We need a palletizing robot on its own pedestal. We sell through dealers who build end-of-line packing cells, about 300 robots a year. They want one machine that arrives complete, stands on an ordinary concrete floor and takes their own tools later. It has to carry 180 kg at the tool flange, out to 3,195 mm from the main axis, with the load always hanging level. Fully loaded and stretched out, it should swing half a turn in 3 s. Dealers put pallets anywhere round it, so no dead sector. At 2.5 m from the main axis it must set down cartons whose tops are anywhere from 300 mm to 2.2 m above the floor. Please include a starter gripper that lifts closed cartons of up to 25 kg from above.

Their tools fit a flange with twelve M12 threads on a 125 mm circle, an 80 mm pilot bore and a 10 mm dowel hole on that circle. Some run hoses through the middle, so leave at least 50 mm clear there. Our existing cabinet feeds it with 400 V servo power and 24 V, and the halls have air at 6 bar.

It may take 1.3 m square of floor and weigh 1.7 t with pedestal and gripper. Installers lift the arm off the truck with forks 125 by 50 mm. Halls run from 0 to 45 °C and are dusty but dry. If the power drops, everything stays where it is. If the control fails, every axis except the tool's own turn must run into something solid. Dealers do the service themselves, so buy in the wearing drive parts as standard units.

---

**Reaching the bottom layer and the top one**

Palletizing needs three axes to place the load, one to keep it level and one to turn it. I call them A1 (slew), A2 (shoulder), A3 (elbow), A5 (wrist) and A6 (tool). The shoulder sits 350 mm out from A1, the upper arm is 1,350 mm, the forearm 1,220 mm, and the flange axis stands 280 mm beyond A5. With A2 at its −5° limit and the forearm level, 350 + 1,350 cos 5° + 1,220 + 280 = 3,195 mm.

Height decides the pedestal. The shoulder is 675 mm above the robot's mounting face, the flange hangs 250 mm below A5, and the gripper adds 169 mm. Standing on the floor, a carton top at 2.2 m and 2.5 m out puts A5 1,870 mm in front of the shoulder and 1,944 mm above it. That is 2,697 mm away, and the two links only make 2,570 mm. A longer arm would load every drive, so I raise the robot by 820 mm. The same point is then 2,182 mm away. The 300 mm carton top is 2,025 mm away, with A2 at −13° and A3 at 76°, both inside their ranges.

Parallelogram rods could keep the flange level without a motor. I want the upper arm to swing through 135°, so that loads can come in close. At the ends of that swing a rod's lever keeps only sin 22.5° = 38% of its length. The rods also add joints to grease. I drive A5 instead and let the controller hold the level.

**Taking the weight off the shoulder**

At full reach the payload puts 180 × 9.81 × 2.845 = 5.0 kNm on A2. The links and wrist drives add about 6.4 kNm by estimate, 11.4 in all. A 27 Nm motor through 243:1 at 80% gives 5.2 kNm rated and 15.5 peak. So either the motor doubles or something carries the arm.

A coil spring giving the same force, 25 kN rising to 36 kN over a 235 mm stroke, has a rate of 47 N/mm. Wound from 30 mm wire on a mean diameter of 200 mm, it has 22 turns and closes to 660 mm. The pivot and the rod's pin come within 584 mm of each other, so it doesn't fit. I use a hydraulic cylinder with two 0.98 l nitrogen accumulators. Bore 60 and rod 30 leave 2,121 mm². At full reach, about 172 bar gives 36 kN on a 187 mm lever, or 6.8 kNm. The motor keeps 4.6 kNm. A fast stroke in a hot hall may reach 249 bar, and a disc bursts at 330.

A3 carries 2.65 kNm from the payload and about 1.8 from forearm and wrist by estimate, against 5.0 rated, with the same motor at 233:1. A5 has 1.06 kNm rated, and a payload centred under the flange asks 180 × 9.81 × 0.28 = 0.49. A6 has 0.70 kNm.

For A1 I estimate 3,700 kg m² when stretched out and loaded. At 105°/s half a turn takes 1.7 s, and ramps of 1.3 s each at start and end bring it to 3 s. That needs 1.4 rad/s² and 5.3 kNm, of the 14.5 kNm peak.

All five gearboxes are bought two-stage cycloidal units with their main bearings inside. Each link can therefore hang on one side only, and a dealer swaps a joint as one unit. A1 and A6 are hollow, with their motors beside the axis on a spur stage. A6 keeps a 60 mm passage this way.

**Castings and pedestal**

Base, turntable and upper arm are sand-cast in ductile iron; forearm and wrist housing in A356 aluminium, because their weight hangs furthest out. At 300 a year patterns suit these hollow bodies, where welded boxes would need every boss set in a jig. Casting asks for draft, 4 mm of stock on most machined faces and openings for the cores. At mid-length the upper arm is about 228 × 266 mm with 11 mm walls. Some 7.9 kNm there, over a section modulus of roughly 600 cm³, is 13 MPa. The section is there for stiffness.

The pedestal is welded from 120 × 5 mm square tube and plate. Its 25 mm top is faced, drilled and tapped after welding, because welding pulls it out of flat. Braking the stretched arm at peak torque tips it with about 26 kNm: 15.5 from the A2 drive, 6.8 from the counterbalance and about 4 from the load standing ahead of A1. Across the 1,131 mm diagonal that is 23 kN a leg, or 18 kN of lift after a quarter of the weight and the braking force, on four M20 anchors. Eight M24 bolts and two pins, one of them flattened, hold and place the robot. Two 148 × 70 mm tunnels through the base take the forks.

**No dead sector, and cables that survive it**

A fixed stop has width and would cost part of the circle. A pivoting pawl at the rear of the base is pushed aside by a cam on the turntable and lands on a polyurethane sleeve, so A1 gets ±185°. Peak torque puts about 61 kN on the sleeve's pin. A2, A3 and A5 end on polyurethane buffers. At A3, 14.9 kNm on a 197 mm radius is 76 kN, or 39 MPa on a 50 mm buffer. That crushes it, so I treat buffers as parts to renew after any hit.

The harness rises through A1. A loose loop on a pan in the bottom of the base gives it 1,480 mm to twist in, 125° a metre. It runs inside the upper arm and loops round the elbow. The thickest flexing cable is 13 mm and wants 98 mm of bend radius, which the loop just gives by estimate; its radius has to be worked out over A3's whole range. The fixed A6 power cable bends on about 36 mm, 3.6 times its thickness. Makers commonly ask for at least 4, so this stays open until the cable is rerouted; one that is only longer would strike the forearm.

The gripper has 25 foam cells of 26 mm. At 0.6 bar of vacuum, 25 × 531 mm² × 0.06 N/mm² = 796 N, 3.2 times the weight of a 25 kg carton. A 1 mm throttle in each cell keeps an uncovered one from spoiling the vacuum. The ejector sits on the wrist, and a rotary union passes the vacuum to the turning side.

**Building and servicing it**

Each gearbox gets its dowel first, while the carrier's back is still open to an anvil. Then come turntable, upper arm, forearm and wrist, each bolted through its gearbox. The A2 and A5 output screws are driven from the motor's seat, so the motors follow. The counterbalance is held in place, gets its two pins and is then charged. Cables are laid from the motors toward the base, where their cut ends pass glands or gasket before the boxes close.

**What holds and what doesn't**

- 180 kg at 3,195 mm: met on drive torque at 20 °C. At 0 °C the gas gives only about 6.2 kNm, and A2 works at its full 5.2 kNm rating with nothing spare. As the links' weight is estimated, that isn't shown: it has to be worked out from the model, and the gas charge raised if it's more. The castings' strength is to be tested under load.
- Level load: met wherever A5 can follow, from −130° to 60° against the forearm; I have the controller refuse other poses.
- Half a turn in 3 s: met by calculation, to be tested. Full A1 torque at full reach would tilt the A2 bearings with about 17 kNm, 5 of them from the counterbalance, and I count on 13, so I have the controller hold A1's ramps to the 1.4 rad/s² that the 3 s need. That tilts them with 12 × 5.3 / 14.5 + 5 = 9.4 kNm. After a fast hot stroke the 5 becomes 5 × 249 / 172 = 7.2, and the sum 11.6. The gearbox rating needs confirming with the order.
- Carton tops from 300 mm to 2.2 m at 2.5 m: met.
- No dead sector: met, ±185°.
- 25 kg cartons: met on static lift with all 25 cells covered; smaller cartons and grip while swinging are to be tested. At full reach, where the ramp meets 105°/s, sideways pull and weight need about 830 N at a friction of 0.5, more than the 796 N there are, so I have the controller keep A1 to 60°/s with a carton in this gripper, where they need about 530 N.
- Tool pattern: met in threads, bore and hole, but the gripper's dowel is pressed into that blind hole. A tool with its own pin is shut out until the dowel gets a pulling thread. Clear passage: 60 mm, but met only once the starter gripper's union and its cap are out. A glued cap would have to be broken loose, so an O-ring holds it in the tube: with the hoses off and the union's one screw out, both lift out together. The O-ring's grip against the union's drag is to be tested.
- 400 V, 24 V and 6 bar: met on voltage and pressure. Whether the cabinet gives 14 A (42 peak) to each of A1 to A3, 6 A (19 peak) to A5 and A6, and 5 × 1.2 + 0.4 + 0.2 = 6.6 A at 24 V has to be asked of the buyer.
- Floor: met, 1,160 mm square over the feet. On ordinary concrete each anchor sees 18 / 4 = 4.5 kN of pull, to be checked against its rating. The sixteen anchors and the cabinet's cables aren't in the model; to arrive complete, the robot needs them added.
- Mass: met by estimate, 1,493 kg.
- Forks: met in size, with 23 mm spare in width and 20 in height; where the folded arm's centre of gravity lies on them has to be worked out.
- 0 to 45 °C: met on pressure, with the cold limit above. Servo motors are commonly rated at 40 °C, so their torque at 45 has to be confirmed. Dust: gear rooms have lip seals and the boxes gaskets; to be tested.
- Holding without power: every motor has a spring-closed brake. A2 needs about 19 Nm at the motor, 21 at 0 °C, and 47 if the gas is lost. No brake torque is given yet: the maker has to confirm the 21, 4,450 / 233 = 19 on A3 and, for the payload alone, 490 / 120 = 4 on A5. With the gas lost the target is missed until A2 gets a brake for more than 47 Nm, which is then to be tested. It must be A2's alone: on A1, at 226:1, it would stop the stretched arm with 10.6 kNm and tilt the A2 bearings with 12 × 10.6 / 14.5 + 5 = 13.8 kNm, more than their 13. How long a motor with such a brake is, and whether the brake opens on the 1.2 A that is wired, has to be worked out with its maker. A valve that shuts without current would drop the carton in the gripper, so the ejector's valve is open without current and goes on sucking. Holding 25 kg still takes 245 N / (25 × 531 mm²) = 0.018 N/mm², or 0.18 of the 0.6 bar. How long the hall's air lasts is to be tested; I've fitted no check valve, so once the air is gone the carton falls, and there the target is missed until a check valve and a reservoir, sized for the foam's leakage, are added.
- Solid stops: fitted on A1, A2, A3 and A5 and sized for the drives' peak torque. A loaded hit at full speed, on A1 about ½ × 3,700 × 1.83² = 6.2 kJ, is to be tested, and any hit costs new buffers. At 61 kN the A1 sleeve's 15 mm of polyurethane takes at most 0.9 kJ, so the target is missed on A1 until it gets an absorber that outpushes the drive over a longer travel, with a pawl and cam long enough not to slip past each other meanwhile. Its push has to spare the A2 bearings too. That takes room at the base; A2, A3 and A5 need the same sum. The model that follows lacks this absorber, A2's stronger brake, the check valve and reservoir, the dowel's pulling thread, the rerouted A6 cable, the anchors and the cabinet's cables, and all of these hold up its release.
- Standard wearing parts: met for gearboxes, motors, bearings, seals and buffers, which are bought. The two ground cable tubes, the piston rod and the barrel, on which seals run, are our own: that stays open until the buyer agrees to them as spares or standard ones replace them.
- 300 a year: the processes chosen suit it; the suppliers' capacity is to be confirmed.

design.py (build123d, millimetres) builds the pieces and their assembly, and ends with product, the parts list, where each made piece names the folder of its shop programs. Part 1 of 5:

FILE: design.py
"""Five-axis palletizing robot, 180 kg at 3195 mm reach, with a foam vacuum gripper, on a welded pedestal."""

import math
from dataclasses import dataclass, replace
from functools import cache

from build123d import *


# ---------------------------------------------------------------- axes
A1, A2, A3 = 7, -137.5, 153
A1_RANGE, A2_RANGE, A3_RANGE, A6_RANGE = (-185, 185), (-140, -5), (0, 155), (-350, 350)
A5_RANGE = (-130, 60)  # wrist against forearm
OVERRUN = 3  # A3 and A5 meet their buffers so many degrees beyond their ranges
SHOULDER_X, SHOULDER_Z = 350, 675
UPPER_ARM, FOREARM, WRIST_X, FLANGE_Z = 1350, 1220, 280, -250

# ---------------------------------------------------------------- castings and threads
DRAFT, STOCK, LEAD_IN = 2, 4, 1
PILOT_PLAY, RING_PRESS, RING_PLAY = 0.06, 0.02, 0.02  # off the pilots of reducers and motors; in the seats of pressed and of sliding outer rings
DOWEL_D, DOWEL_L = 10, 24  # ISO 2338 m6, pressed in by half its length
DOWEL_SLOT = (DOWEL_D + 1, DOWEL_D + 0.04)  # a carrier is centred by its pilot and clocked by its dowel in a radial slot: length, width
FACE_RING = (100, 5)  # O-rings under the carriers of A2, A3 and A5 keep the oil from their screws: bore, cord
PITCH = {3: 0.5, 4: 0.7, 5: 0.8, 6: 1, 8: 1.25, 10: 1.5, 12: 1.75, 16: 2, 24: 3}
CAP_HEAD = {3: (5.5, 2.5), 4: (7, 3), 5: (8.5, 4), 6: (10, 5), 8: (13, 6), 10: (16, 8), 12: (18, 10), 16: (24, 14)}  # ISO 4762: head, key
CLEAR = {3: 3.4, 4: 4.5, 5: 5.5, 6: 6.6, 8: 9, 10: 11, 12: 13.5, 16: 17.5, 24: 26}

# ---------------------------------------------------------------- pedestal
PEDESTAL, PEDESTAL_H, TOP_T = 920, 820, 25
TUBE, TUBE_R = 120, 10
TUBE_WALL = 5
LEG_PITCH = PEDESTAL - TUBE
FOOT, FOOT_T, ANCHOR_PITCH, ANCHOR_D = 360, 20, 250, 24
GUSSET_W, GUSSET_H, GUSSET_NOSE = 110, 250, 15
LOW_RAIL_Z = 185
TOP_OPENING = 660
LEG_L, RAIL_L = PEDESTAL_H - TOP_T - FOOT_T, PEDESTAL - 2 * TUBE


# ---------------------------------------------------------------- bought drives
@dataclass(frozen=True)
class Reducer:
    """Two-stage cycloidal reducer. z = 0 is the output face; the spur stage lies at the far end."""

    out: float  # carrier's pilot
    body: float  # case's pilot
    flange: float
    case_z: float
    flange_z: tuple
    length: float
    plate: float  # output plate's thickness
    disc: float  # each cycloid disc's thickness
    bearing: tuple  # main bearings: outside, width
    pins: int
    pin_r: float
    pin_d: float
    throw: float
    module: float
    sun: int
    planet: int
    face: float
    crank_d: float
    post_d: float
    bore: float
    case_bolts: tuple  # count, thread, circle
    out_bolts: tuple

    @property
    def crank_r(self):
        return self.module * (self.sun + self.planet) / 2

    @property
    def ratio(self):
        """Turns of the input for one turn of the case, with the carrier held."""
        return self.pins * self.planet / self.sun


R1 = Reducer(356, 430, 506, 14, (40, 62), 135, 58, 22, (400, 24), 60, 190, 10, 2, 2, 72, 60, 15, 36, 70, 110, (18, 16, 472), (12, 16, 280))
R2 = Reducer(260, 320, 372, 12, (40, 66), 135, 58, 22, (300, 22), 56, 145, 8, 1.6, 1.75, 18, 78, 16, 34, 60, 49, (16, 12, 347), (12, 16, 220))  # this size bears about 13 kN m of tilt; the counterbalance asks 5.4
R3 = Reducer(220, 272, 324, 10, (26, 55), 120, 52, 19, (256, 20), 58, 124, 7, 1.4, 1.5, 18, 72, 14, 28, 50, 36, (16, 12, 299), (12, 16, 180))
R5 = Reducer(172, 206, 250, 13, (13, 75), 95, 40, 12, (194, 14), 60, 100, 5, 1, 1.25, 30, 60, 12, 20, 44, 42, (20, 8, 230), (8, 12, 145))
R6 = replace(R5, sun=66, planet=45, crank_d=16, post_d=28, bore=65, out_bolts=(12, 8, 156))


@dataclass(frozen=True)
class Motor:
    """AC servo motor. z = 0 is the flange's face; the shaft points to -z, the sockets stand on the +x side."""

    side: float
    length: float
    cap: float  # the resolver's cap
    flange_t: float
    notch: float  # the corner grooves begin here
    pilot: float
    pilot_h: float
    screw: int
    circle: float
    shaft: tuple  # diameter, length
    key: tuple  # DIN 6885: width, height over the shaft
    stator: tuple  # outside, bore, from, to
    bearing: tuple  # bore, outside, width
    sockets: tuple  # (y, z) of power and resolver
    torque: tuple  # N m, rated and peak


LARGE = Motor(190, 265, 35, 18, 62, 180, 10, 12, 215, (32, 58), (10, 3), (160, 96, 30, 160), (35, 72, 17), ((-35, 195), (35, 195)), (27, 80))
SMALL = Motor(130, 255, 25, 12, 41, 110, 8, 8, 145, (22, 50), (6, 2.5), (106, 62, 24, 165), (25, 52, 15), ((0, 168), (0, 214)), (11, 35))
EFFICIENCY = 0.8
SOCKET_UP, SOCKET_OUT, PLUG_L = 22, 30, 50  # M23 angled socket: axis over the housing, mouth from its swivel; plug

# spur stages beside the hollow axes: module, pinion, wheel
STAGE_1, STAGE_6 = (3, 21, 93), (2, 51, 97)
BACKLASH = 0.05  # off each tooth; the reducers come with these gears, case-hardened and ground to grade 6
OFFSET_1, OFFSET_6 = (m * (a + b) / 2 for m, a, b in (STAGE_1, STAGE_6))

# ---------------------------------------------------------------- base (z = 0 is the mounting face)
BASE, BASE_FLANGE_T, BASE_PARTING = 830, 32, 10
BASE_FOOT = [(385, 195), (415, 245), (415, 335), (335, 415)]  # one corner of the flange
BASE_CONE = [(20, 378, 230, 408), (192, 245, 100, 350)]  # z, reach along x, corner x, flat y
BASE_WALL, BASE_CEILING, TOWER_CEILING = 13, 180, 195
COLLAR_D, COLLAR_Z, A1_FACE_Z = 456, 224, 215
BASE_BOLT = (288, 372)
BASE_PIN, BASE_PIN_D = 330, 20
FORK_Y, FORK_Z, FORK_W, FORK_H = 258, 134, 148, 70
NOTCH_X, NOTCH_W, NOTCH_Z = 215, 210, 110
TOWER_BACK, TOWER_FRONT, TOWER_W, TOWER_Z, EAR_Z, EAR_Y, EAR = -415, -190, 280, 226, 317, 84, (44, 76)
STOP_PIVOT_X, STOP_SWING, STOP_TOUCH = -390, 38, 110
BOX_W, BOX_H, BOX_DEEP, BOX_Y, BOX_Z = 124, 170, 46, 63, 124
PAN_D, PAN_T, PAN_Z = 650, 2, 10  # shuts the base from below, and carries the loop of the harness

# ---------------------------------------------------------------- turntable
RING_D, RING_TOP, DECK_Z = 510, 345, 435
HULL_FLOOR_Z = DECK_Z - 14
RING_Z = A1_FACE_Z + R1.flange_z[1]
RING_NOTCH_W, RING_NOTCH_H, RING_NOTCH_DEEP = 36, 42, 20
CAM_R, CAM_W, CAM_TOP, CAM_FLANK = 310, 34, 322, 5  # meets the trailing stop; the drive's peak, 69 kN, gives it 140 MPa
BOWL = [(0, 0, 238), (65, 8, 230), (120, 16, 208), (155, 20, 180)]  # y, slant, radius
BOWL_WALL, HULL_WALL = 15, 12
CHEEK_WALL, STEP_WALL, STEP_FILLET = 34, 22, 24  # the wall that carries A2, its step out to the hull's side, and the corner between them
A2_FACE_Y, A2_MOTOR_Y, CHEEK_Y = -66, -22, -70
PIVOT_X, PIVOT_Z, BALANCER_Y = -430, 630, -285
PIVOT_PAD_D, PIVOT_PAD_Y = 180, -176  # behind the pivot's boss the wall is thicker
# x, right y, left y, bottom, top, right chamfer, left chamfer
HULL = [
    (-492, -185, 45, 590, 680, 22, 22),
    (-440, -198, 105, 520, 700, 30, 45),
    (-340, -200, 165, 428, 704, 36, 60),
    (-250, -198, 192, 374, 708, 40, 66),
    (-150, -190, 212, 350, 715, 44, 70),
    (-30, -172, 222, 348, 742, 56, 76),
    (80, -152, 220, 348, 795, 70, 92),
    (180, -130, 196, 356, 848, 76, 104),
    (280, -95, 140, 392, 860, 60, 92),
    (380, -58, 90, 430, 820, 36, 60),
    (465, -45, 45, 490, 760, 26, 26),
]
SWING_R, DRUM_ROOM_R, REAR_STOP = 312, 214, 204
FRONT_STOP_X, FRONT_STOP_Y, FRONT_STOP_Z = 319, -138, (402, 456)
HATCH_X, HATCH = -96, (472, 316)
WINDOW_AT, WINDOW = (-140, 570), (220, 150)
SHOULDER_PAD = (90, 168, 371, 395)  # over the ring: from x, to x, from z, to z

# ---------------------------------------------------------------- upper arm (x along it, z to the rear)
ARM_PARTING, ARM_WALL = -225, 11
FOOT_R, FOOT_IN, FOOT_OUT = 207, -76, -280
HEAD_R, HEAD_IN, HEAD_OUT, A3_FACE_Y = 164, -145, -294, -150
# x, outer y, inner y, front, rear, outer chamfer, inner chamfer
ARM_BEAM = [
    (22, -346, -200, -198, 256, 34, 18),
    (120, -368, -172, -186, 232, 42, 32),
    (240, -392, -156, -169, 184, 48, 38),
    (400, -404, -162, -149, 151, 46, 36),
    (600, -404, -176, -133, 133, 40, 32),
    (800, -394, -178, -128, 128, 40, 32),
    (1000, -372, -172, -132, 132, 44, 34),
    (1170, -340, -162, -145, 145, 44, 34),
    (1290, -310, -158, -155, 155, 32, 24),
    (1380, -280, -158, -152, 152, 24, 20),
]
HEAD_SLANT = 16
FLUTE, FLUTE_R = [(330, -3), (500, 8), (740, 13), (980, 8), (1150, -3)], 90  # x, depth
ARM_BOSSES = [(525, 72), (685, 72), (1125, 62)]
ARM_PLATE_PAD = (305, 30, 70, 100)  # x, z, length, width
ARM_OIL_PORTS = ((140, 0), (225, 16))  # angle round A2, height of the nose on the drum's rim
ROD_PIN, LUG_R, LUG_IN, LUG_OUT = (20, 196), 66, -206, -358
FORK_SLOT = (-312, -260)
HORN_Y, FRONT_BUFFER, REAR_BUFFER = (-132, -82), (12, -246), (262, 52)  # rear: radius, angle
DISH = [(-6, -75, -22, 168), (130, -60, -52, 250)]  # over the drum's face: height, x, z, radius
FOOT_HOLE, FOOT_HOLE_D = (112, -45), 120
HEAD_DISH_D, COVER_Y, COVER_T, HEAD_HOLE_X, HEAD_HOLE_D = 264, -214, 5, 1232, 96
A3_CAM, A3_CAM_R, A3_CAM_Y = (162, 186), (175, 228), -98  # the forearm's buffers meet its flanks: angles round A3, radii, face
A3_CAM_PAD, A3_CAM_PAD_T = (1085, 1240, -50, 90), 24  # under it the wall is thicker: from x, to x, from z, to z

# ---------------------------------------------------------------- forearm (x along it)
FORE_PARTING, FORE_WALL = -48, 12
A3_MOTOR_Y, A5_FACE_Y = 104, 58
FORE_BEAM = [
    (-196, -70, 62, -10, 168, 14, 20),
    (-110, -78, 86, -105, 172, 18, 28),
    (30, -82, 92, -152, 172, 20, 30),
    (200, -88, 88, -138, 163, 24, 34),
    (400, -100, 75, -106, 150, 32, 36),
    (600, -115, 55, -92, 139, 38, 34),
    (800, -136, 26, -93, 134, 42, 30),
    (950, -160, -2, -104, 135, 44, 22),
    (1080, -172, -21, -120, 138, 42, 14),
    (1180, -166, -24, -122, 138, 40, 12),
    (1265, -136, -26, -98, 98, 36, 12),
]
ELBOW_R, TIP_R, TIP_OUT, TIP_PEAK = 163, 133, -152, (-52, 155)
FORE_HOLE, FORE_HOLE_D = (1088, 32), 108
FORE_FLUTE = [(110, -3), (220, 4), (360, 6), (500, 4), (620, -3)]
FORE_PADS, FORE_PAD_Y, FORE_PAD_Z = (-160, 220), 50, 188
FORE_SPARE_BOSSES, FORE_PLATE_PAD = ((490, 88), (925, 92)), (924, -24, 44, 34)  # x, z; the pad's width and height
A3_BUFFER, A3_LUG_Y = (197, -121), -148  # radius and y of the buffers; milled face of their lugs
A3_LUGS = ([(166, 0), (228, 0), (204, 50), (128, 80)], [(166, 0), (234, 0), (212, 76), (128, 80)])  # along the cam's flank, and behind the buffer's seat
A3_LUG_PAD, A3_LUG_PAD_T = (120, 275, -50, 105), 24  # under the front lug the wall is thicker: from x, to x, from z, to z
A5_HORN, A5_HORN_Y = [(-84, 131), (-106, 155), (-135, 132), (-113, 88.5)], 92  # lies between the seats of the wrist's two buffers; from A5
A5_BLOCK, A5_BLOCK_Y = [(-79, 129), (-111, 163), (-138, 138), (-182, 56), (-170, 32), (-134, 44)], 38  # its foot
A5_WEB = [(-30, 122), (-104, 156), (-140, 40), (-116, 30)]  # ties the foot to the drum
A5_BUFFERS = ((172, 2), (-154, 70))  # x and y at which they meet the wrist's drum and its heel

# ---------------------------------------------------------------- wrist (origin on A5)
WRIST_PARTING, DRUM_R, DRUM_TOP, A6_FACE_Z = -66, 132, -55, -225
DRUM_BOTTOM = A6_FACE_Z + R6.flange_z[1]
WRIST_LUG_R, WRIST_LUG_IN, A5_MOTOR_Y = 124, 54, 90
A6_MOTOR_ANGLE = 99
NECK_WEB = [(98, 88), (116, 58), (156, -2), (200, -2), (200, 160)]  # ties the A5 lug to the drum and to the A6 motor's lug
NECK_WEB_Z, NECK_FILLETS = (-82, -56), (12, 22)  # its lower and upper face, and their fillets to the A5 lug
HEEL_X, HEEL_Y, HEEL_Z, HEEL_TIP = -174, (50, 94), (-132, -85), 12

# ---------------------------------------------------------------- counterbalance (origin on its pivot, x along the rod)
# Oil on the rod side, against 1.76 l of nitrogen. At 20 C: 120 bar with the arm upright; 172 bar and 36 kN at full reach, where it takes 6.8 kN m off A2 (6.2 at 0 C).
# A fast full stroke reaches 216 bar from 20 C and 249 bar from 55 C, which is 75% of the 330 at which the bursting disc opens.
BORE_D, BARREL_D, ROD_D, PIN_D, PIVOT_DEEP = 60, 70, 30, 40, 70  # bore and pins
# Both ends of the barrel are bevelled and TIG-welded through the whole wall: a fast full stroke gives the seams a range of 25 MPa. The beads aren't drawn
WELD_BEVEL, WELD_BACKING, HONE_RELIEF = 3.5, (60.4, 4), (60.5, 14)  # the eye's spigot behind the root, and the barrel's bore round it: diameter, length
EYE_R, EYE_W, EYE_NECK, EYE_STUB = 56, 75, 72, 10
PIVOT_COVER_D, PIVOT_COVER_T, PIVOT_COVER_PCD, PIVOT_DOME = 106, 6, 90, (76, 15)
BARREL_X, BLOCK_X, BLOCK_W, BLOCK_H = (EYE_NECK - WELD_BACKING[1], 386), (385, 435), 94, 270
ACCU_Z, ACCU_D, ACCU_L = 106, 124, 180
GLAND_D, GLAND_SPIGOT, GLAND_T, GLAND_L, GLAND_PCD = 92, (61, 18), 14, 45, 77
ROLLER, SHIM = (40, 51, 68, 38), (40, 50, 1)  # SL04 5008-PP: bore, race, outside, width; DIN 988 shim beside it
SNAP_RING, SNAP_Z, SNAP_ROOM_D = (65.8, 72.6, 2), 3, 77  # WRE 68 in the outer ring's grooves, which begin so far from the bearing's ends; its counterbore in the eye
SNAP_FLANK = SNAP_Z + SNAP_RING[2] + 0.1
ROD_EYE_R, ROD_EYE_W, ROD_EYE_L = 47, 38, 85
PISTON_L, ROD_L, ROD_THREAD = 50, 365, (24, 2, 30)  # thread: size, pitch, length

# ---------------------------------------------------------------- stops and harness fittings
BUFFER, SMALL_BUFFER = (50, 45, 10), (40, 25, 8)  # diameter, height, stud
PAWL_L, PAWL_W, PAWL_H, PAWL_EYE_R, STOP_COVER_T = 130, 26, 90, 27, 12
STOP_PIN_D, STOP_END_D, STOP_END_L = 35, 25, 20
SLEEVE_D, SLEEVE_H = 65, 70
BRACKET_T, BEND_R = 6, 10
TRUNK_D, CONDUIT_D, FORE_CONDUIT_D, WRIST_BUNDLE_D, BRANCH_D = 38, 56, 42, 22, 19
POWER_CABLE_D, TOOL_CABLE_D, HOSE_D = {LARGE: 13, SMALL: 10}, 4.8, 8
CLAMP_FOOT, FOOT_HOLDER, HEAD_HOLDER = 11, (72, 50), (68, 118)  # holders: height, tilt
GASKET_T, GASKET_SET = 2, 1.7  # as cut, as squeezed
MOTOR_SOCKET_X, TOOL_SOCKET_X, MODULE_PITCH = -20, 28, 22  # in the junction box; each motor has a module of the socket
GLAND_PLATE_T, SCREEN_GLAND_X, FRAME_GLAND = 8, (-30, -2), (0, -55)
CABLE_GLAND = {12: (15, 20), 16: (19, 22), 20: (24, 26)}  # thread: across flats, height
SOCKET_PITCH = 2.5  # JST XH
EARTH_WASHER, BOX_WASHER = (8.4, 15, 1.6), (6.4, 11, 1.4)  # their teeth bite through the paint
RING_LUG_T = 1  # one ring lug lies between each earth screw's head and its washer
BOARD, BOARD_R, BOARD_T, BOARD_HOLES, BOARD_UP, STANDOFF_H = (90, 100), 4, 1.6, (80, 90), 17, 8
DATA_SOCKET, DATA_NETS = (0, -42), ("+24V", "GND", "RS485_A", "RS485_B")  # pin 1 on the board
RESOLVER_SOCKETS = {axis: (-37, 34 - 13 * k) for k, axis in enumerate(("A1", "A2", "A3", "A5", "A6"))}

# ---------------------------------------------------------------- mastering
# At these angles a gauge, screwed onto an axis's cartridge, pushes its pin into the notch on the other link.
MASTERING = {"A1": 152, "A2": -120, "A3": 135, "A5": 55, "A6": 0}
SHORT_REACH, LONG_REACH, PIN_GAP = 48, 77, 1.5  # from a cartridge's seat to the notched face; its pin rests so far off that face
GAUGE_SEAT_D = 22  # every seat, and every face that passes a pin, is machined
GAUGE_HOLDER, GAUGE_HOLDER_Z = (40, 56, 30), 12  # under the A6 reducer's case; its cartridge's height in it

# ---------------------------------------------------------------- tool flange and gripper
FLANGE_D, FLANGE_PCD, FLANGE_PILOT, PASSAGE = 180, 125, 80, 60
SPACER_H, SPACER_D, SPACER_NECK, SPACER_T = 68, 160, 96, 14
CHAMBER, CHAMBER_H, SUCTION, SUCTION_T, FOAM_T = 206, 44, 270, 30, 25
CELL_PITCH, CELLS = 40, 5  # 800 N at 0.6 bar of vacuum, for cartons to 25 kg


# ================================================================ planes and patterns
UP = (Align.CENTER, Align.CENTER, Align.MIN)
DOWN = (Align.CENTER, Align.CENTER, Align.MAX)
SLOPE = math.tan(math.radians(DRAFT))


def top(z, x=0, y=0):
    return Plane((x, y, z), (1, 0, 0), (0, 0, 1))


def under(z, x=0, y=0):
    return Plane((x, y, z), (1, 0, 0), (0, 0, -1))


def right(y, x=0, z=0):
    """Looks toward -y; its own x and y are x and z."""
    return Plane((x, y, z), (1, 0, 0), (0, -1, 0))


def left(y, x=0, z=0):
    return Plane((x, y, z), (1, 0, 0), (0, 1, 0))


def front(x, y=0, z=0):
    return Plane((x, y, z), (0, 1, 0), (1, 0, 0))


def back(x, y=0, z=0):
    return Plane((x, y, z), (0, -1, 0), (-1, 0, 0))


def polar(r, angle, x=0, y=0):
    return x + r * math.cos(math.radians(angle)), y + r * math.sin(math.radians(angle))


def ring(count, circle, start=0):
    return tuple(polar(circle / 2, start + 360 * k / count) for k in range(count))


def corners(w, h):
    return ((w / 2, h / 2), (-w / 2, h / 2), (-w / 2, -h / 2), (w / 2, -h / 2))


CENTRE = ((0, 0),)


# ================================================================ features
def turned(profile, plane=Plane.XY, rounds=()):
    """A profile of (radius, z) revolved about the plane's normal. rounds: (corner's index, radius)."""
    with BuildPart() as body:
        with BuildSketch(Plane.XZ) as section:
            with BuildLine():
                Polyline(*profile, close=True)
            make_face()
            for index, radius in rounds:
                fillet(section.vertices().sort_by_distance((*profile[index], 0))[0], radius)
        revolve(axis=Axis.Z)
    return plane.location * body.part


def tube(bore, outside, z0, z1):
    return turned([(bore / 2, z0), (outside / 2, z0), (outside / 2, z1), (bore / 2, z1)])


def cone(plane, d, height, sunk=0):
    """A drafted boss, d across at the plane."""
    return turned([(0, -sunk), (d / 2 + sunk * SLOPE, -sunk), (d / 2 - height * SLOPE, height), (0, height)], plane)


def slab(outline, plane, ahead, behind=0, rounds=(0, 0), draft=DRAFT):
    """An outline drawn with draft to both sides of its plane, with rounded rims."""
    with BuildPart() as body:
        for way, amount, radius in zip((1, -1), (ahead, behind), rounds):
            if amount:
                extrude(outline, amount, dir=(0, 0, way), taper=draft)
                if radius:
                    fillet(body.faces().sort_by(Axis.Z)[-1 if way > 0 else 0].edges(), radius)
    return plane.location * body.part


def rounded(points, radius=0):
    """A polygon with round corners; a point's third number is its own radius."""
    with BuildSketch() as outline:
        with BuildLine():
            Polyline(*[p[:2] for p in points], close=True)
        make_face()
        for p in points:
            if r := p[2] if len(p) > 2 else radius:
                fillet(outline.vertices().sort_by_distance((*p[:2], 0))[0], r)
    return outline.sketch


def oblong(x0, x1, y0, y1, radius):
    return rounded([(x0, y0), (x1, y0), (x1, y1), (x0, y1)], radius)


def row_at(rows, x):
    """A link's section at x, on curves that pass through its rows without overshooting."""
    rates = [[(v - u) / (b[0] - a[0]) for u, v in zip(a, b)] for a, b in zip(rows, rows[1:])]
    slopes = [rates[0], *([2 * p * q / (p + q) if p * q > 0 else 0 for p, q in zip(a, b)] for a, b in zip(rates, rates[1:])), rates[-1]]
    k = max([0] + [i for i, r in enumerate(rows[:-1]) if r[0] <= x])
    h = rows[k + 1][0] - rows[k][0]
    t = (x - rows[k][0]) / h
    return [(1 - t) ** 2 * ((1 + 2 * t) * a + t * h * p) + t * t * ((3 - 2 * t) * b + (t - 1) * h * q) for a, b, p, q in zip(rows[k], rows[k + 1], slopes[k], slopes[k + 1])]


def beam_section(rows, x, parting, wall):
    """An octagon with blended corners, widest at the mould's parting."""
    row, ahead = row_at(rows, x), row_at(rows, x + 1)
    y0, y1, z0, z1 = (row[i] + (wall if i % 2 else -wall) * math.hypot(1, ahead[i] - row[i]) for i in (1, 2, 3, 4))
    c0, c1 = (c - 0.55 * wall for c in row[5:])
    edges = []
    for y, c, za, zb in ((y0, c0, z0, z1), (y1, c1, z1, z0)):
        way, k = math.copysign(1, zb - za), math.copysign(min(c, 0.7 * abs(parting - y)), parting - y)
        lean = 1.5 * SLOPE * abs(parting - y - k)
        path = [Vector(x, *p) for p in ((parting, za), (y + k, za + way * lean), (y, za + way * c), (y, zb - way * c), (y + k, zb - way * lean), (parting, zb))]
        last, blend = path[0], 0.33 * abs(k)
        for a, b, d in zip(path, path[1:], path[2:]):
            start, end = b + (a - b).normalized() * blend, b + (d - b).normalized() * blend
            edges += [Edge.make_line(last, start), Edge.make_bezier(start, b, end)]
            last = end
        edges.append(Edge.make_line(last, path[-1]))
    return Wire(edges)


def beam(rows, parting, wall=0, span=None, stations=13):
    """A link's body, lofted along x; with a wall, the room inside it."""
    x0, x1 = span or (rows[0][0], rows[-1][0])
    return Solid.make_loft([beam_section(rows, x0 + (x1 - x0) * k / (stations - 1), parting, wall) for k in range(stations)])


def flute(rows, depths, side, z=0, wall=0):
    """A lens-shaped hollow along a link's right (-1) or left (1) face."""
    spots = [row_at(depths, depths[0][0] + (depths[-1][0] - depths[0][0]) * k / 8) for k in range(9)]
    return Solid.make_loft([Wire.make_circle(FLUTE_R + wall, Plane((x, row_at(rows, x)[1 + (side > 0)] + side * (FLUTE_R - deep), z), (0, side, 0), (1, 0, 0))) for x, deep in spots])


def crease(part, near):
    """The run of sharp edges, all hollow or all proud, that passes nearest to a point."""
    sides, sharp = {}, {}
    for face in part.faces():
        for edge in face.edges():
            sides.setdefault(edge, []).append(face)
    for edge, faces in sides.items():
        if len(faces) == 2 and edge.length > 0.001:
            a, b = (face.normal_at(edge @ 0.5) for face in faces)
            if a.get_angle(b) > 12:
                sharp[edge] = a.cross(b).dot(edge % 0.5) > 0
    run = [min(sharp, key=lambda edge: edge.distance_to(near))]
    rest = {edge: set(edge.vertices()) for edge in sharp if sharp[edge] == sharp[run[0]] and edge != run[0]}
    for edge in run:
        ends = set(edge.vertices())
        run += [other for other in list(rest) if rest[other] & ends and rest.pop(other)]
    return run


@dataclass
class Holes:
    """Holes from a plane inward: "drill", "tap", "ream" or "flat" (spot face, counterbore)."""

    name: str
    plane: Plane
    spots: tuple
    d: float
    depth: float
    kind: str = "drill"
    through: bool = False
    above: float = 0  # metal may stand this far over the plane
    fine: float = 0  # a fine thread's pitch
    point: int = 140  # the drill's angle

    @property
    def pitch(self):
        return self.fine or PITCH[self.d]

    @property
    def drill_d(self):
        return round(self.d - self.pitch, 2) if self.kind == "tap" else self.d - 0.3 if self.kind == "ream" else self.d

    @property
    def drill_depth(self):
        return self.depth + (1 if self.through else 3 * self.pitch if self.kind == "tap" else 2 if self.kind == "ream" else 0)

    @property
    def tip(self):
        return self.drill_d / 2 / math.tan(math.radians(self.point / 2))

    def places(self, lift=0):
        return [self.plane.location * Pos(x, y, lift) for x, y in self.spots]

    def solids(self):
        r, core, end = self.d / 2, self.drill_d / 2, self.drill_depth
        if self.through or self.kind == "flat":
            steps = [(r, -end), (0, -end)]
        else:
            steps = [(r, -self.depth), (core, -self.depth)] * (core < r) + [(core, -end), (0, -end - self.tip)]
        tool = turned([(0, self.above + 0.5), (r, self.above + 0.5), *steps])
        return [place * tool for place in self.places()]

    def threads(self):
        return [thread(False, self.d, a.position, b.position, self.pitch) for a, b in zip(self.places(), self.places(-self.depth))] if self.kind == "tap" else []


@dataclass
class Seat:
    """A bore from a plane inward, opened out from a cored or drilled hole; a fit has a lead-in."""

    name: str
    plane: Plane
    d: float
    depth: float
    cored: float = 0
    fit: bool = True

    def solids(self):
        r = self.d / 2
        mouth = [(0, 0.5), (r + LEAD_IN + 0.5, 0.5), (r, -LEAD_IN)] if self.fit else [(0, 0.5), (r, 0.5)]
        return [turned([*mouth, (r, -self.depth), (0, -self.depth)], self.plane)]


@dataclass
class Spigot:
    """A round neck that is left standing, from a plane inward; its end may be bevelled."""

    name: str
    plane: Plane
    d: float
    height: float
    outside: float  # the metal goes out to this diameter
    bevel: float = 0

    def solids(self):
        r, far = self.d / 2, self.outside / 2
        end = [(r - self.bevel - 0.5, 0.5), (r, -self.bevel)] if self.bevel else [(r, 0.5)]
        return [turned([*end, (r, -self.height), (far, -self.height), (far, 0.5)], self.plane)]


@dataclass
class Facing:
    """A round face, cut down to the plane."""

    name: str
    plane: Plane
    d: float
    cored: float = 0
    stock: float = STOCK

    def solids(self):
        return [Solid.make_cylinder(self.d / 2, self.stock + 1, self.plane)]


@dataclass
class Groove:
    """The groove of a face O-ring: 20% squeeze."""

    name: str
    plane: Plane
    bore: float = FACE_RING[0]
    width: float = 1.4 * FACE_RING[1]
    depth: float = 0.8 * FACE_RING[1]

    @property
    def ring_at(self):
        return self.plane.offset(FACE_RING[1] / 2 - self.depth)

    def solids(self):
        return [self.plane.location * tube(self.bore, self.bore + 2 * self.width, -self.depth, 0.5)]


@dataclass
class Flat:
    """An oblong pad, faced down to the plane."""

    name: str
    plane: Plane
    w: float
    h: float
    stock: float = STOCK

    def solids(self):
        return [self.plane.location * Pos(-self.w / 2, -self.h / 2) * Solid.make_box(self.w, self.h, self.stock + 1)]


@dataclass
class Pocket:
    """An oblong pocket at a spot of the plane, repeated round the plane's origin."""

    name: str
    plane: Plane
    w: float
    h: float
    r: float
    depth: float
    spot: tuple = (0, 0)
    turns: tuple = (0,)

    def solids(self):
        tool = Solid.extrude(oblong(-self.w / 2, self.w / 2, -self.h / 2, self.h / 2, self.r).face(), (0, 0, self.depth + 0.5))
        return [self.plane.location * Rot(0, 0, turn) * Pos(*self.spot, -self.depth) * tool for turn in self.turns]


class Notch(Pocket):
    """A pocket in a rim, open toward the plane's +x."""


@dataclass
class Slot:
    """A round-ended slot along the plane's x, from the plane inward."""

    name: str
    plane: Plane
    length: float
    width: float
    depth: float

    def outline(self, inset=0):
        with BuildSketch() as outline:
            SlotOverall(self.length - 2 * inset, self.width - 2 * inset)
        return outline.sketch.face()

    def solids(self):
        return [self.plane.location * Pos(0, 0, -self.depth) * Solid.extrude(self.outline(), (0, 0, self.depth + 0.5))]


def machine(cuts):
    """Takes the cuts out of the part that is being built."""
    add([solid for cut in cuts for solid in cut.solids()], mode=Mode.SUBTRACT)


def thread(male, d, start, end, pitch=0):
    return {"male": male, "d": d, "pitch": pitch or PITCH[d], "from": list(start), "to": list(end)}


def threads_of(cuts):
    return [t for cut in cuts if isinstance(cut, Holes) for t in cut.threads()]


def case_spots(r):
    return ring(r.case_bolts[0], r.case_bolts[2], 180 / r.case_bolts[0])


def out_spots(r):
    return ring(r.out_bolts[0], r.out_bolts[2], 22.5 * (r.out_bolts[0] == 8))


def dowel_spot(r):
    """Between two screws of the output face and between two planet gears, where an anvil reaches the carrier's back."""
    return (polar(r.out_bolts[2] / 2, 180 if r.out_bolts[0] == 8 else 195),)


def dowel_slot(name, plane, spots, depth=DOWEL_L / 2 + 1):
    """The slot for a carrier's dowel; it points at the pilot, which lies on the plane's origin."""
    centre = plane.from_local_coords(spots[0])
    return Slot(f"{name} dowel slot", Plane(centre, centre - plane.origin, plane.z_dir), *DOWEL_SLOT, depth)


def motor_holes(name, plane, m):
    return Holes(f"{name} motor screws", plane, ring(4, m.circle, 45), m.screw, 1.5 * m.screw + 3, "tap")


def oil_port(name, plane, wall, spots=CENTRE, above=0):
    """The thread of a DIN 906 plug, M16 x 1.5, and the way from it into a gear room."""
    return [
        Holes(f"{name} oil plug", plane, spots, 16, 13, "tap", above=above, fine=1.5),
        Holes(f"{name} oil way", plane.offset(-13), spots, 10, wall - 13),
    ]


def grease_port(plane, wall, spots=CENTRE):
    """The thread of a DIN 71412 nipple, M8 x 1, and the way from it toward a bearing's groove."""
    return [Holes("grease nipple", plane, spots, 8, 8, "tap", fine=1), Holes("grease way", plane.offset(-8), spots, 7, wall - 8)]


def gauge_port(plane, wall):
    """A mastering cartridge's thread, and the way for its pin right through the wall."""
    return [Holes("mastering cartridge", plane, CENTRE, 12, 12, "tap", fine=1), Holes("gauge pin", plane.offset(-12), CENTRE, 11, wall - 12, through=True)]


def gauge_notch(plane, point=140):
    """The shallow cone into which a mastering pin drops."""
    return Holes("reference notch", plane, CENTRE, 8, 0.3, point=point)


def spot_face(holes, d, depth=STOCK):
    return Holes(f"{holes.name} seat", holes.plane.offset(depth), holes.spots, d, depth, "flat")


def swung(angle, plane):
    """A plane turned about y, as a link is by its axis."""
    return Plane(Rot(0, angle, 0) * plane.location)


# ================================================================ base
BASE_BOLTS = corners(2 * BASE_BOLT[0], 2 * BASE_BOLT[1]) + corners(2 * BASE_BOLT[1], 2 * BASE_BOLT[0])
BASE_PINS = ((BASE_PIN, BASE_PIN), (-BASE_PIN, -BASE_PIN))
BOX_SCREWS = corners(BOX_W - 16, BOX_H - 16)
BOX_WINDOW = (BOX_W - 32, BOX_H - 32, 14)
BOX_FACES = [back(TOWER_BACK, y, BOX_Z) for y in (-BOX_Y, BOX_Y)]
BASE_BORE = 180
BASE_CLAMP = under(72, -90, -200)  # beside the axis, where the trunk begins its loop

base_bolt_seats = Holes("washer seats", top(BASE_FLANGE_T), BASE_BOLTS, 48, 5, "flat")
base_screw_seats = Holes("A1 screw seats", under(BASE_CEILING), out_spots(R1), 28, 3, "flat")
base_clamp_hole = Holes("harness clamp", BASE_CLAMP, CENTRE, 8, 16, "tap")
pan_holes = Holes("cable pan", under(PAN_Z), corners(360, 500), 6, 14, "tap")
STOP_SLEEVES = tuple(polar((PAWL_W + SLEEVE_D) / 2, way * (STOP_SWING + 90), *polar(STOP_TOUCH, way * STOP_SWING)) for way in (1, -1))
stop_pin_holes = Holes("stop pins", top(TOWER_Z, STOP_PIVOT_X), CENTRE + STOP_SLEEVES, STOP_END_D, STOP_END_L + 1, "ream")
stop_cover_holes = Holes("stop cover", top(EAR_Z, STOP_PIVOT_X), ((0, EAR_Y), (0, -EAR_Y)), 16, 32, "tap")
box_holes = [Holes("box screws", face, BOX_SCREWS, 6, 14, "tap") for face in BOX_FACES]
earth_hole = Holes("earth screw", top(BASE_FLANGE_T - 1, -378, 222), CENTRE, 8, 16, "tap")
inner_earth_holes = Holes("inner earth screws", under(130, -200, 20), ((0, 36), (0, 0), (0, -36)), 8, 16, "tap")  # one for each wire
GAUGE_POST, GAUGE_POST_Z, GAUGE_BUTTRESS = (41, 28), 300, (28, 24)
GAUGE_POST_AT = polar(CAM_R + SHORT_REACH - GAUGE_POST[0] / 2, MASTERING["A1"])
a1_gauge = gauge_port(Plane(Rot(0, 0, MASTERING["A1"]) * front(CAM_R + SHORT_REACH, 0, GAUGE_POST_Z).location), GAUGE_POST[0] + 1)
a1_gauge_seat = spot_face(a1_gauge[0], GAUGE_SEAT_D, STOCK + 1)
base_fixture_holes = Holes("fixture", top(A1_FACE_Z), ring(8, 332, 22.5), 6.8, A1_FACE_Z - BASE_CEILING, through=True, above=STOCK)
BASE_CUTS = [
    Flat("mounting face", under(0), BASE + 10, BASE + 10),
    Holes("M24 bolts", under(0), BASE_BOLTS, CLEAR[24], BASE_FLANGE_T, "flat", True),
    Holes("locating pins", under(0), [(x, -y) for x, y in BASE_PINS], BASE_PIN_D, BASE_FLANGE_T, "ream", True),
    Holes("jacking threads", under(0), BASE_PINS, 12, BASE_FLANGE_T, "tap", True),
    base_screw_seats,
    Facing("clamp boss", BASE_CLAMP, 44),
    base_clamp_hole,
    *(Facing("pan boss", Plane(place), 32) for place in pan_holes.places()),
    pan_holes,
    *(Facing("earth pad", Plane(place), 48) for place in inner_earth_holes.places()),
    inner_earth_holes,
    Flat("stop cover seat", top(EAR_Z, STOP_PIVOT_X), EAR[0] + 16, 2 * EAR_Y + EAR[1] + 8),
    Facing("collar", top(COLLAR_Z), R1.out + 60, R1.out - 20),
    Seat("A1 carrier seat", top(COLLAR_Z), R1.out, COLLAR_Z - A1_FACE_Z, BASE_BORE - 10),
    Holes("A1 carrier screws", top(A1_FACE_Z), out_spots(R1), CLEAR[16], A1_FACE_Z - BASE_CEILING, through=True),
    dowel_slot("A1", top(A1_FACE_Z), dowel_spot(R1)),
    base_bolt_seats,
    spot_face(stop_pin_holes, 50),
    stop_pin_holes,
    stop_cover_holes,
    spot_face(earth_hole, 20, 1),
    earth_hole,
    Flat("box face", back(TOWER_BACK, 0, BOX_Z), 2 * BOX_Y + BOX_W + 30, 2 * BOX_Z + 20, 7),
    *(Pocket("cable window", face, *BOX_WINDOW, 36) for face in BOX_FACES),
    *box_holes,
]


def base_cone(inset, low, high):
    """The flared body: flat at the sides, bowed at front and rear."""
    with BuildPart() as body:
        for z in (low, high):
            _, reach, x, y = row_at(BASE_CONE, z)
            reach, x, y = reach - 1.3 * inset, x - 0.7 * inset, y - inset
            with BuildSketch(top(z)) as level:
                with BuildLine():
                    for way in (1, -1):
                        ThreePointArc((way * x, -y), (way * reach, 0), (way * x, y))
                        Line((-x, way * y), (x, way * y))
                make_face()
                fillet(level.vertices(), 30)
        loft(ruled=True)
        fillet(body.faces().sort_by(Axis.Z)[-1].edges(), 10)
    return body.part


@cache
def base_cores():
    """The room inside, and the two tunnels for a truck's forks."""
    tunnel_y, tunnel_z = FORK_Y - FORK_W / 2 - BASE_WALL, FORK_Z - FORK_H / 2 - BASE_WALL
    with BuildPart() as room:  # open below
        add(slab(oblong(-BASE, BASE, -tunnel_y, tunnel_y, 0), top(tunnel_z), 200))
        with Locations((0, 0, tunnel_z)):
            Box(2 * BASE, BASE, 200, align=DOWN)
        add(base_cone(BASE_WALL, -2 * STOCK, BASE_CEILING), mode=Mode.INTERSECT)
        add(slab(rounded([(x * 350, y * 210) for x, y in ((1, -1), (1, 1))] + [(200, 380), (-200, 380), (-350, 210), (-350, -210), (-200, -380), (200, -380)], 60), top(-3 * STOCK), 250), mode=Mode.INTERSECT)
        add(slab(oblong(TOWER_BACK + 22, -150, -TOWER_W / 2 + BASE_WALL, TOWER_W / 2 - BASE_WALL, 12), top(-2 * STOCK), BASE_CEILING + 2 * STOCK))
        add(slab(oblong(TOWER_BACK + 52, -240, -TOWER_W / 2 + 22, TOWER_W / 2 - 22, 12), top(BASE_CEILING - 1), TOWER_CEILING - BASE_CEILING + 1, rounds=(8, 0)))
        add(slab(oblong(NOTCH_X - 24, BASE, -NOTCH_W / 2 - 22, NOTCH_W / 2 + 22, 30), top(COLLAR_Z), 0, COLLAR_Z - NOTCH_Z + BASE_WALL, (0, 20)), mode=Mode.SUBTRACT)
        add(cone(BASE_CLAMP.offset(STOCK), 30, 0, 40), mode=Mode.SUBTRACT)
        add([cone(Plane(place), 22, 0, tunnel_z) for place in pan_holes.places(STOCK)], mode=Mode.SUBTRACT)
        add(slab(square(32, 104, 15), inner_earth_holes.plane.offset(-60), 60 + STOCK), mode=Mode.SUBTRACT)
        add(cone(top(BASE_CEILING), BASE_BORE, 80, 5))
    section = oblong(-FORK_W / 2, FORK_W / 2, -FORK_H / 2, FORK_H / 2, 20).face()
    return [room.part, *(front(-BASE / 2, y, FORK_Z).location * Solid.extrude(section, (0, 0, BASE)) for y in (-FORK_Y, FORK_Y))]


def base_outline():
    half = BASE_FOOT + [(-x, y) for x, y in BASE_FOOT[::-1]]
    return rounded(half + [(x, -y) for x, y in half[::-1]], 25)


@cache
def base_skin():
    with BuildPart() as skin:
        add(slab(base_outline(), top(BASE_PARTING), BASE_FLANGE_T - BASE_PARTING, BASE_PARTING + STOCK, (5, 0)))
        add(base_cone(0, BASE_CONE[0][0], BASE_CONE[1][0]))
        fillet(crease(skin.part, (0, BASE_CONE[0][3] - 4, BASE_FLANGE_T)), 6)
        add(slab(oblong(NOTCH_X - 30, BASE, -NOTCH_W / 2 - 6, NOTCH_W / 2 + 6, 20), top(COLLAR_Z), 0, COLLAR_Z - NOTCH_Z, (0, 12)), mode=Mode.SUBTRACT)
        r = COLLAR_D / 2
        add(turned([(0, NOTCH_Z - 8), (r + 4, NOTCH_Z - 8), (r, COLLAR_Z - 2), (r - 24, COLLAR_Z - 2), (r - 26, COLLAR_Z + STOCK), (0, COLLAR_Z + STOCK)], rounds=[(2, 6)]))
        with BuildSketch(top(NOTCH_Z - 5)):  # rib in the front notch
            add(oblong(NOTCH_X - 10, 285, -12, 12, 6))
        with BuildSketch(top(COLLAR_Z - 14)):
            add(oblong(NOTCH_X - 9, r + 6, -8, 8, 6))
        loft()
        add(slab(oblong(TOWER_BACK - 5.8, TOWER_FRONT, -TOWER_W / 2, TOWER_W / 2, 14), top(BASE_PARTING), TOWER_Z - 6 - BASE_PARTING, BASE_PARTING + STOCK, (5, 0), 1.1))
        for place in stop_pin_holes.places(STOCK):
            add(cone(Plane(place), 46, 0, 20))
        for y in (-EAR_Y, EAR_Y):
            add(slab(square(*EAR, 14), top(TOWER_Z - 20, STOP_PIVOT_X, y), EAR_Z + STOCK - TOWER_Z + 20))
        r = R1.out / 2 - STOCK
        add(turned([(0, A1_FACE_Z + STOCK), (r - 1, A1_FACE_Z + STOCK), (r, COLLAR_Z + 10), (0, COLLAR_Z + 10)], rounds=[(1, 5)]), mode=Mode.SUBTRACT)
        for y in (-EAR_Y, EAR_Y):
            fillet(crease(skin.part, (STOP_PIVOT_X, y, TOWER_Z)), 4)
        (w, h), foot = GAUGE_POST, 50  # the mastering post, whose foot is 5 wider all round than it is at the cartridge
        add(Rot(0, 0, MASTERING["A1"]) * slab(square(w + STOCK + 9.5, h + 9.5, 9), top(foot, CAM_R + SHORT_REACH - (w - STOCK) / 2), GAUGE_POST_Z + 17 - foot, rounds=(3, 0), draft=1.1))
        (x, y), (half, out) = GAUGE_POST_AT, GAUGE_BUTTRESS
        add(slab(oblong(x - half, x + half, TOWER_W / 2 - 20, y + out, 12), top(foot), TOWER_Z - 14 - foot, rounds=(5, 0), draft=1.1))  # its buttress on the tower
    return skin.part


def make_base():
    with BuildPart() as base:
        add(base_skin())
        add(base_cores(), mode=Mode.SUBTRACT)
        machine([base_fixture_holes, *BASE_CUTS, a1_gauge_seat, *a1_gauge])
    return base.part


# ================================================================ turntable
A1_BEARING, A1_SEAL = (130, 165, 18), (110, 130, 12)  # 61826 and a lip seal: bore, outside, width
GEAR_ROOM_Z, A1_BEARING_Z, A1_SEAL_Z = 404, 399, 431
OUTLET, OUTLET_Y, OUTLET_D = (-325, 530), -208, 64
SHELF_AT, SHELF_Y = (-105, 382), -248
PIVOT_BOSS_Y, PIVOT_BACK_Y = BALANCER_Y + ROLLER[3] + SHIM[2], -152

ring_holes = Holes("A1 case screws", under(RING_Z), case_spots(R1), 16, 32, "tap")

a1_motor_holes = motor_holes("A1", top(DECK_Z, -OFFSET_1), LARGE)
a2_motor_holes = motor_holes("A2", left(A2_MOTOR_Y, SHOULDER_X, SHOULDER_Z), LARGE)
a2_screw_seats = Holes("A2 screw seats", a2_motor_holes.plane, out_spots(R2), 25, 17, "flat")
deck_holes = Holes("harness bracket", top(DECK_Z + 10, -30, 92), ring(2, 26, 90), 8, 16, "tap")
outlet_holes = Holes("conduit flange", right(OUTLET_Y, *OUTLET), corners(80, 46), 6, 12, "tap")
shelf_holes = Holes("conduit bracket", right(SHELF_Y, *SHELF_AT), ring(2, 36), 8, 16, "tap")
a1_oil = oil_port("A1", top(DECK_Z, -30, -100), DECK_Z - GEAR_ROOM_Z + 1)
A1_LEVEL_Y, A1_LEVEL_Z, A1_WHEEL_ROOM = 244, 390, STAGE_1[0] * (STAGE_1[2] + 2) / 2 + 8  # the oil stands half way up the teeth of pinion and wheel
a1_level = oil_port("A1 level", left(A1_LEVEL_Y, 0, A1_LEVEL_Z), A1_LEVEL_Y - A1_WHEEL_ROOM + 1)
a1_notch = gauge_notch(front(CAM_R, 0, GAUGE_POST_Z), 118)
A2_GAUGE = (224, -72)  # on the upper arm: radius, angle
a2_notch = gauge_notch(right(CHEEK_Y, *polar(A2_GAUGE[0], A2_GAUGE[1] - MASTERING["A2"], SHOULDER_X, SHOULDER_Z)))
a2_groove = Groove("A2 face seal", right(A2_FACE_Y, SHOULDER_X, SHOULDER_Z))
TURNTABLE_CUTS = [
    Facing("ring face", under(RING_Z), RING_D + 10, R1.body - 30, 8),
    Seat("A1 case seat", under(RING_Z), R1.body, 26, R1.body - 12),
    Notch("ring notches", under(RING_Z), 2 * RING_NOTCH_DEEP, RING_NOTCH_W, 11, RING_NOTCH_H, (RING_D / 2, 0), range(0, 360, 360 // R1.case_bolts[0])[1:]),
    Pocket("cam face", under(RING_Z), 24, CAM_W + 30, 9, CAM_TOP + 2 - RING_Z, (CAM_R + 12, 0)),
    Seat("centre gear bearing", under(GEAR_ROOM_Z), A1_BEARING[1] + RING_PLAY, A1_BEARING_Z + A1_BEARING[2] - GEAR_ROOM_Z, 110),
    Seat("bearing relief", under(A1_BEARING_Z + A1_BEARING[2]), 152, 2, 110, False),
    Seat("tube seal", under(A1_SEAL_Z - A1_SEAL[2]), A1_SEAL[1], A1_SEAL[2], 110),
    ring_holes,
    Facing("A1 motor face", a1_motor_holes.plane, 260, 80),
    Facing("bracket boss", deck_holes.plane, 60),
    Facing("oil plug boss", a1_oil[0].plane, 44),
    Seat("A1 motor pilot", a1_motor_holes.plane, LARGE.pilot, LARGE.pilot_h + 1, 80),
    a1_motor_holes,
    deck_holes,
    *a1_oil,
    Facing("A2 cheek", right(CHEEK_Y, SHOULDER_X, SHOULDER_Z), 310, 60),
    Seat("A2 carrier seat", right(CHEEK_Y, SHOULDER_X, SHOULDER_Z), R2.out, A2_FACE_Y - CHEEK_Y, 60),
    a2_groove,
    Holes("A2 carrier screws", right(A2_FACE_Y, SHOULDER_X, SHOULDER_Z), out_spots(R2), CLEAR[16], A2_MOTOR_Y - A2_FACE_Y + STOCK, through=True),
    dowel_slot("A2", right(A2_FACE_Y, SHOULDER_X, SHOULDER_Z), dowel_spot(R2)),
    spot_face(a2_notch, 24),
    a2_notch,
    Facing("pivot boss", right(PIVOT_BOSS_Y, PIVOT_X, PIVOT_Z), 110),
    Seat("pivot pin", right(PIVOT_BOSS_Y, PIVOT_X, PIVOT_Z), PIN_D, PIVOT_DEEP, PIN_D - 12),
    Holes("pivot screw", right(PIVOT_BOSS_Y + PIVOT_DEEP, PIVOT_X, PIVOT_Z), CENTRE, 12, PIVOT_BACK_Y - PIVOT_BOSS_Y - PIVOT_DEEP, "tap", True),
    Facing("conduit outlet", outlet_holes.plane, 126),
    Seat("harness way", outlet_holes.plane, OUTLET_D, 40, fit=False),
    outlet_holes,
    Facing("bracket pad", shelf_holes.plane, 76),
    shelf_holes,
    Facing("A2 motor face", a2_motor_holes.plane, 260, 60),
    Seat("A2 motor pilot", a2_motor_holes.plane, LARGE.pilot, LARGE.pilot_h + 1, 60),
    a2_screw_seats,
    a2_motor_holes,
    *a1_level,
]


def bowl_planes():
    return [Plane((SHOULDER_X, y, SHOULDER_Z), (0, 0, 1), (*polar(1, 90 - slant), 0)) for y, slant, _ in BOWL]


def bowl(wall=0):
    """The shell round the A2 motor; its mouth is slanted toward the front."""
    return Solid.make_loft([Wire.make_circle(r - wall * (1 + slant / 50), plane) for plane, (_, slant, r) in zip(bowl_planes(), BOWL)])


def swing_room(more=0):
    """What the upper arm's foot and its two buffers sweep."""
    y = CHEEK_Y + 8 + more
    with BuildPart() as room:
        add(cone(left(y, SHOULDER_X, SHOULDER_Z), 2 * (SWING_R + more), 0, 200))
        fillet(room.faces().sort_by(Axis.Y)[-1].edges(), STEP_FILLET + more)
        a, b = polar(500, REAR_STOP, 0, -more), (500, -more)
        add(slab(rounded([(0, -more), a, (a[0], -500), (500, -500), b]), right(y + 1, SHOULDER_X, SHOULDER_Z), 210), mode=Mode.SUBTRACT)
        add(cone(left(y, SHOULDER_X, SHOULDER_Z), 2 * (DRUM_ROOM_R + more), 0, 200))
    return room.part


def ring_body(more=0):
    """The bolt ring and the shoulder over it."""
    r = RING_D / 2 + more
    return turned([(0, RING_Z - 16), (r, RING_Z - STOCK), (r, RING_TOP + 14), (r - 62, DECK_Z - 27), (0, DECK_Z - 16)], rounds=[(2, 30), (3, 60)])


def shoulder_pad():
    with BuildPart() as pad:
        add(slab(oblong(*SHOULDER_PAD, 11.5), right(-100), 140, draft=1.1))
        add(ring_body(6), mode=Mode.INTERSECT)
    return pad.part


def stop_cam():
    r, root = RING_D / 2 - 12, CAM_W / 2 + (CAM_R - RING_D / 2) * math.tan(math.radians(CAM_FLANK))
    tip = CAM_R + STOCK
    half = [(r, root + 30, 0), (r + 12, root, 20), (tip + 0.5, CAM_W / 2 - STOCK * math.tan(math.radians(CAM_FLANK)), 9)]
    with BuildPart() as cam:
        add(slab(rounded([(r - 8, RING_Z + 1, 0), (tip, RING_Z + 1), (tip, CAM_TOP - 2, 12), (r - 8, RING_TOP + 16, 0)], 4), right(0), 60, 60, draft=1.1))
        extrude(top(RING_Z) * rounded([(x, -y, radius) for x, y, radius in half] + half[::-1]), 100, mode=Mode.INTERSECT)
    return cam.part


@cache
def turntable_skin():
    cheek = right(0, SHOULDER_X, SHOULDER_Z)
    with BuildPart() as skin:
        add(beam(HULL, 0))
        low, high = FRONT_STOP_Z
        add(slab(rounded([(170, low, 26), (FRONT_STOP_X, low), (FRONT_STOP_X, high), (170, high, 26)], 17), right(0), -FRONT_STOP_Y, 20, (12, 0)))  # the front buffer's stop
        add(swing_room(), mode=Mode.SUBTRACT)
        with BuildPart() as shell:
            add(bowl())
            fillet(shell.faces().sort_by(Axis.Y)[-1].edges(), 12)  # the lip
        add(turned([(0, 0), (BOWL[0][2], 0), (BOWL[0][2] - 5, -CHEEK_Y - 4), (146, -CHEEK_Y - 4), (144, -CHEEK_Y + STOCK), (0, -CHEEK_Y + STOCK)], Plane(cheek.origin, (0, 0, 1), cheek.z_dir), [(2, 18)]))
        add(ring_body())
        add(cone(right(PIVOT_BOSS_Y - STOCK, PIVOT_X, PIVOT_Z), 88, 0, 90))
        add(cone(left(PIVOT_BOSS_Y, PIVOT_X, PIVOT_Z), PIN_D - 6, PIVOT_DEEP - STOCK, 10), mode=Mode.SUBTRACT)
        add(cone(right(OUTLET_Y - STOCK, *OUTLET), 114, 0, 60))
        add(slab(oblong(-34, 34, -17, 17, 10), right(SHELF_Y + 70, *SHELF_AT), 70 + STOCK))
        fillet(crease(skin.part, (SHOULDER_X, 90, SHOULDER_Z - BOWL[1][2])), 5)  # bowl into hull
        fillet(crease(skin.part, (HULL[0][0], 0, HULL[0][4])), 12)  # tail
        fillet(crease(skin.part, (OUTLET[0], OUTLET_Y + 10, OUTLET[1])), 6)
        fillet(crease(skin.part, (PIVOT_X, HULL[1][1], PIVOT_Z + 46)), 8)
        add(stop_cam())
        add(cone(a1_level[0].plane, 30, 0, 70))
        add(cone(a2_notch.plane.offset(STOCK), 18, 0, 30))
        add(shoulder_pad())
    return skin.part


@cache
def turntable_cores():
    """The room for motors and harness with its three openings, and the A1 gear room."""
    deep = -A2_FACE_Y - CHEEK_WALL
    with BuildPart() as hull:
        add(beam(HULL, 0, HULL_WALL, (-474, 330)))
        with Locations((0, 0, HULL_FLOOR_Z)):
            Box(1200, 600, 200, align=DOWN, mode=Mode.SUBTRACT)
        with BuildSketch(top(640, HATCH_X, 0)):
            Ellipse(HATCH[0] / 2, HATCH[1] / 2)
        extrude(amount=240)
        add(Pos(0, CHEEK_WALL - STEP_WALL) * swing_room(STEP_WALL), mode=Mode.SUBTRACT)
        add(bowl(BOWL_WALL))
        add(turned([(0, 0), (BOWL[0][2] - BOWL_WALL, 0), (BOWL[0][2] - BOWL_WALL - 5, deep), (0, deep)], Plane((SHOULDER_X, 0, SHOULDER_Z), (0, 0, 1), (0, -1, 0)), [(2, 14)]))
        mouth = Wire.make_circle(BOWL[-1][2] - 7, bowl_planes()[-1].offset(-30))
        add(Solid.make_loft([mouth, Wire.make_circle(150, Plane((SHOULDER_X - 4, 270, SHOULDER_Z), (0, 0, 1), (0, 1, 0)))], ruled=True))
        add(slab(oblong(-WINDOW[0] / 2, WINDOW[0] / 2, -WINDOW[1] / 2, WINDOW[1] / 2, 60), left(130, *WINDOW_AT), 150))
        add(cone(left(A2_MOTOR_Y + STOCK, SHOULDER_X, SHOULDER_Z), 254, 0, 40), mode=Mode.SUBTRACT)
        for face, d in ((a1_motor_holes.plane, 250), (top(DECK_Z), 156), (deck_holes.plane, 52), (a1_oil[0].plane, 36)):
            add(cone(face.offset(STOCK), d, 0, 32), mode=Mode.SUBTRACT)
        add(cone(left(PIVOT_BACK_Y, PIVOT_X, PIVOT_Z), 64, 0, 70), mode=Mode.SUBTRACT)
        add(cone(left(PIVOT_PAD_Y, PIVOT_X, PIVOT_Z), PIVOT_PAD_D, 0, 40), mode=Mode.SUBTRACT)
        add(cone(right(0, SHOULDER_X, SHOULDER_Z), 84, 130))
    r, wheel = R1.body / 2, A1_WHEEL_ROOM
    with BuildPart() as gears:
        with BuildSketch(top(RING_TOP)):  # keeps the wall under the motor even
            Circle(r + 1)
            with Locations((-OFFSET_1, 0)):
                Circle(135, mode=Mode.INTERSECT)
        extrude(amount=GEAR_ROOM_Z - 6 - RING_TOP)
        add(turned([(0, RING_Z - 78), (r - STOCK, RING_Z - 70), (r - STOCK, RING_Z + 20), (r + 3, RING_Z + 24), (r + 3, RING_TOP + 10), (r - 16, RING_TOP + 29), (wheel, RING_TOP + 29), (wheel, GEAR_ROOM_Z), (60, GEAR_ROOM_Z), (60, DECK_Z + STOCK), (0, DECK_Z + STOCK)], rounds=[(7, 5)]))
        with Locations((-OFFSET_1, 0, RING_TOP)):
            Cylinder(43, DECK_Z + STOCK - RING_TOP, align=UP)
    return [hull.part, gears.part]


def make_turntable():
    with BuildPart() as turntable:
        add(turntable_skin())
        add(turntable_cores(), mode=Mode.SUBTRACT)
        machine([*TURNTABLE_CUTS, a1_notch])
    return turntable.part


# ================================================================ upper arm
A2_SEAT_Y = A2_FACE_Y - R2.flange_z[1]
A2_FLOOR_Y = A2_FACE_Y - R2.length - R2.face - 8
HEAD_WALL_Y = -186
HORN_MID = sum(HORN_Y) / 2
REAR_HORN = Rot(0, -REAR_BUFFER[1], 0)


def arm_boss(x, z):
    return right(round(row_at(ARM_BEAM, x)[1]) - 6, x, z)


ARM_BOSS_FACES = [arm_boss(x, way * z) for x, z in ARM_BOSSES for way in (1, -1)]
a2_case_holes = Holes("A2 case screws", left(A2_SEAT_Y), case_spots(R2), 12, 28, "tap")
elbow_cover_holes = Holes("elbow cover", right(COVER_Y, UPPER_ARM), ring(4, 228, 25), 6, 13, "tap")
rod_pin_holes = Holes("rod pin screws", right(LUG_OUT, *ROD_PIN), ring(4, 80, 45), 8, 16, "tap")
foot_holder_hole = Holes("conduit holder", right(FOOT_OUT - 2, 20, -52), CENTRE, 8, 16, "tap")
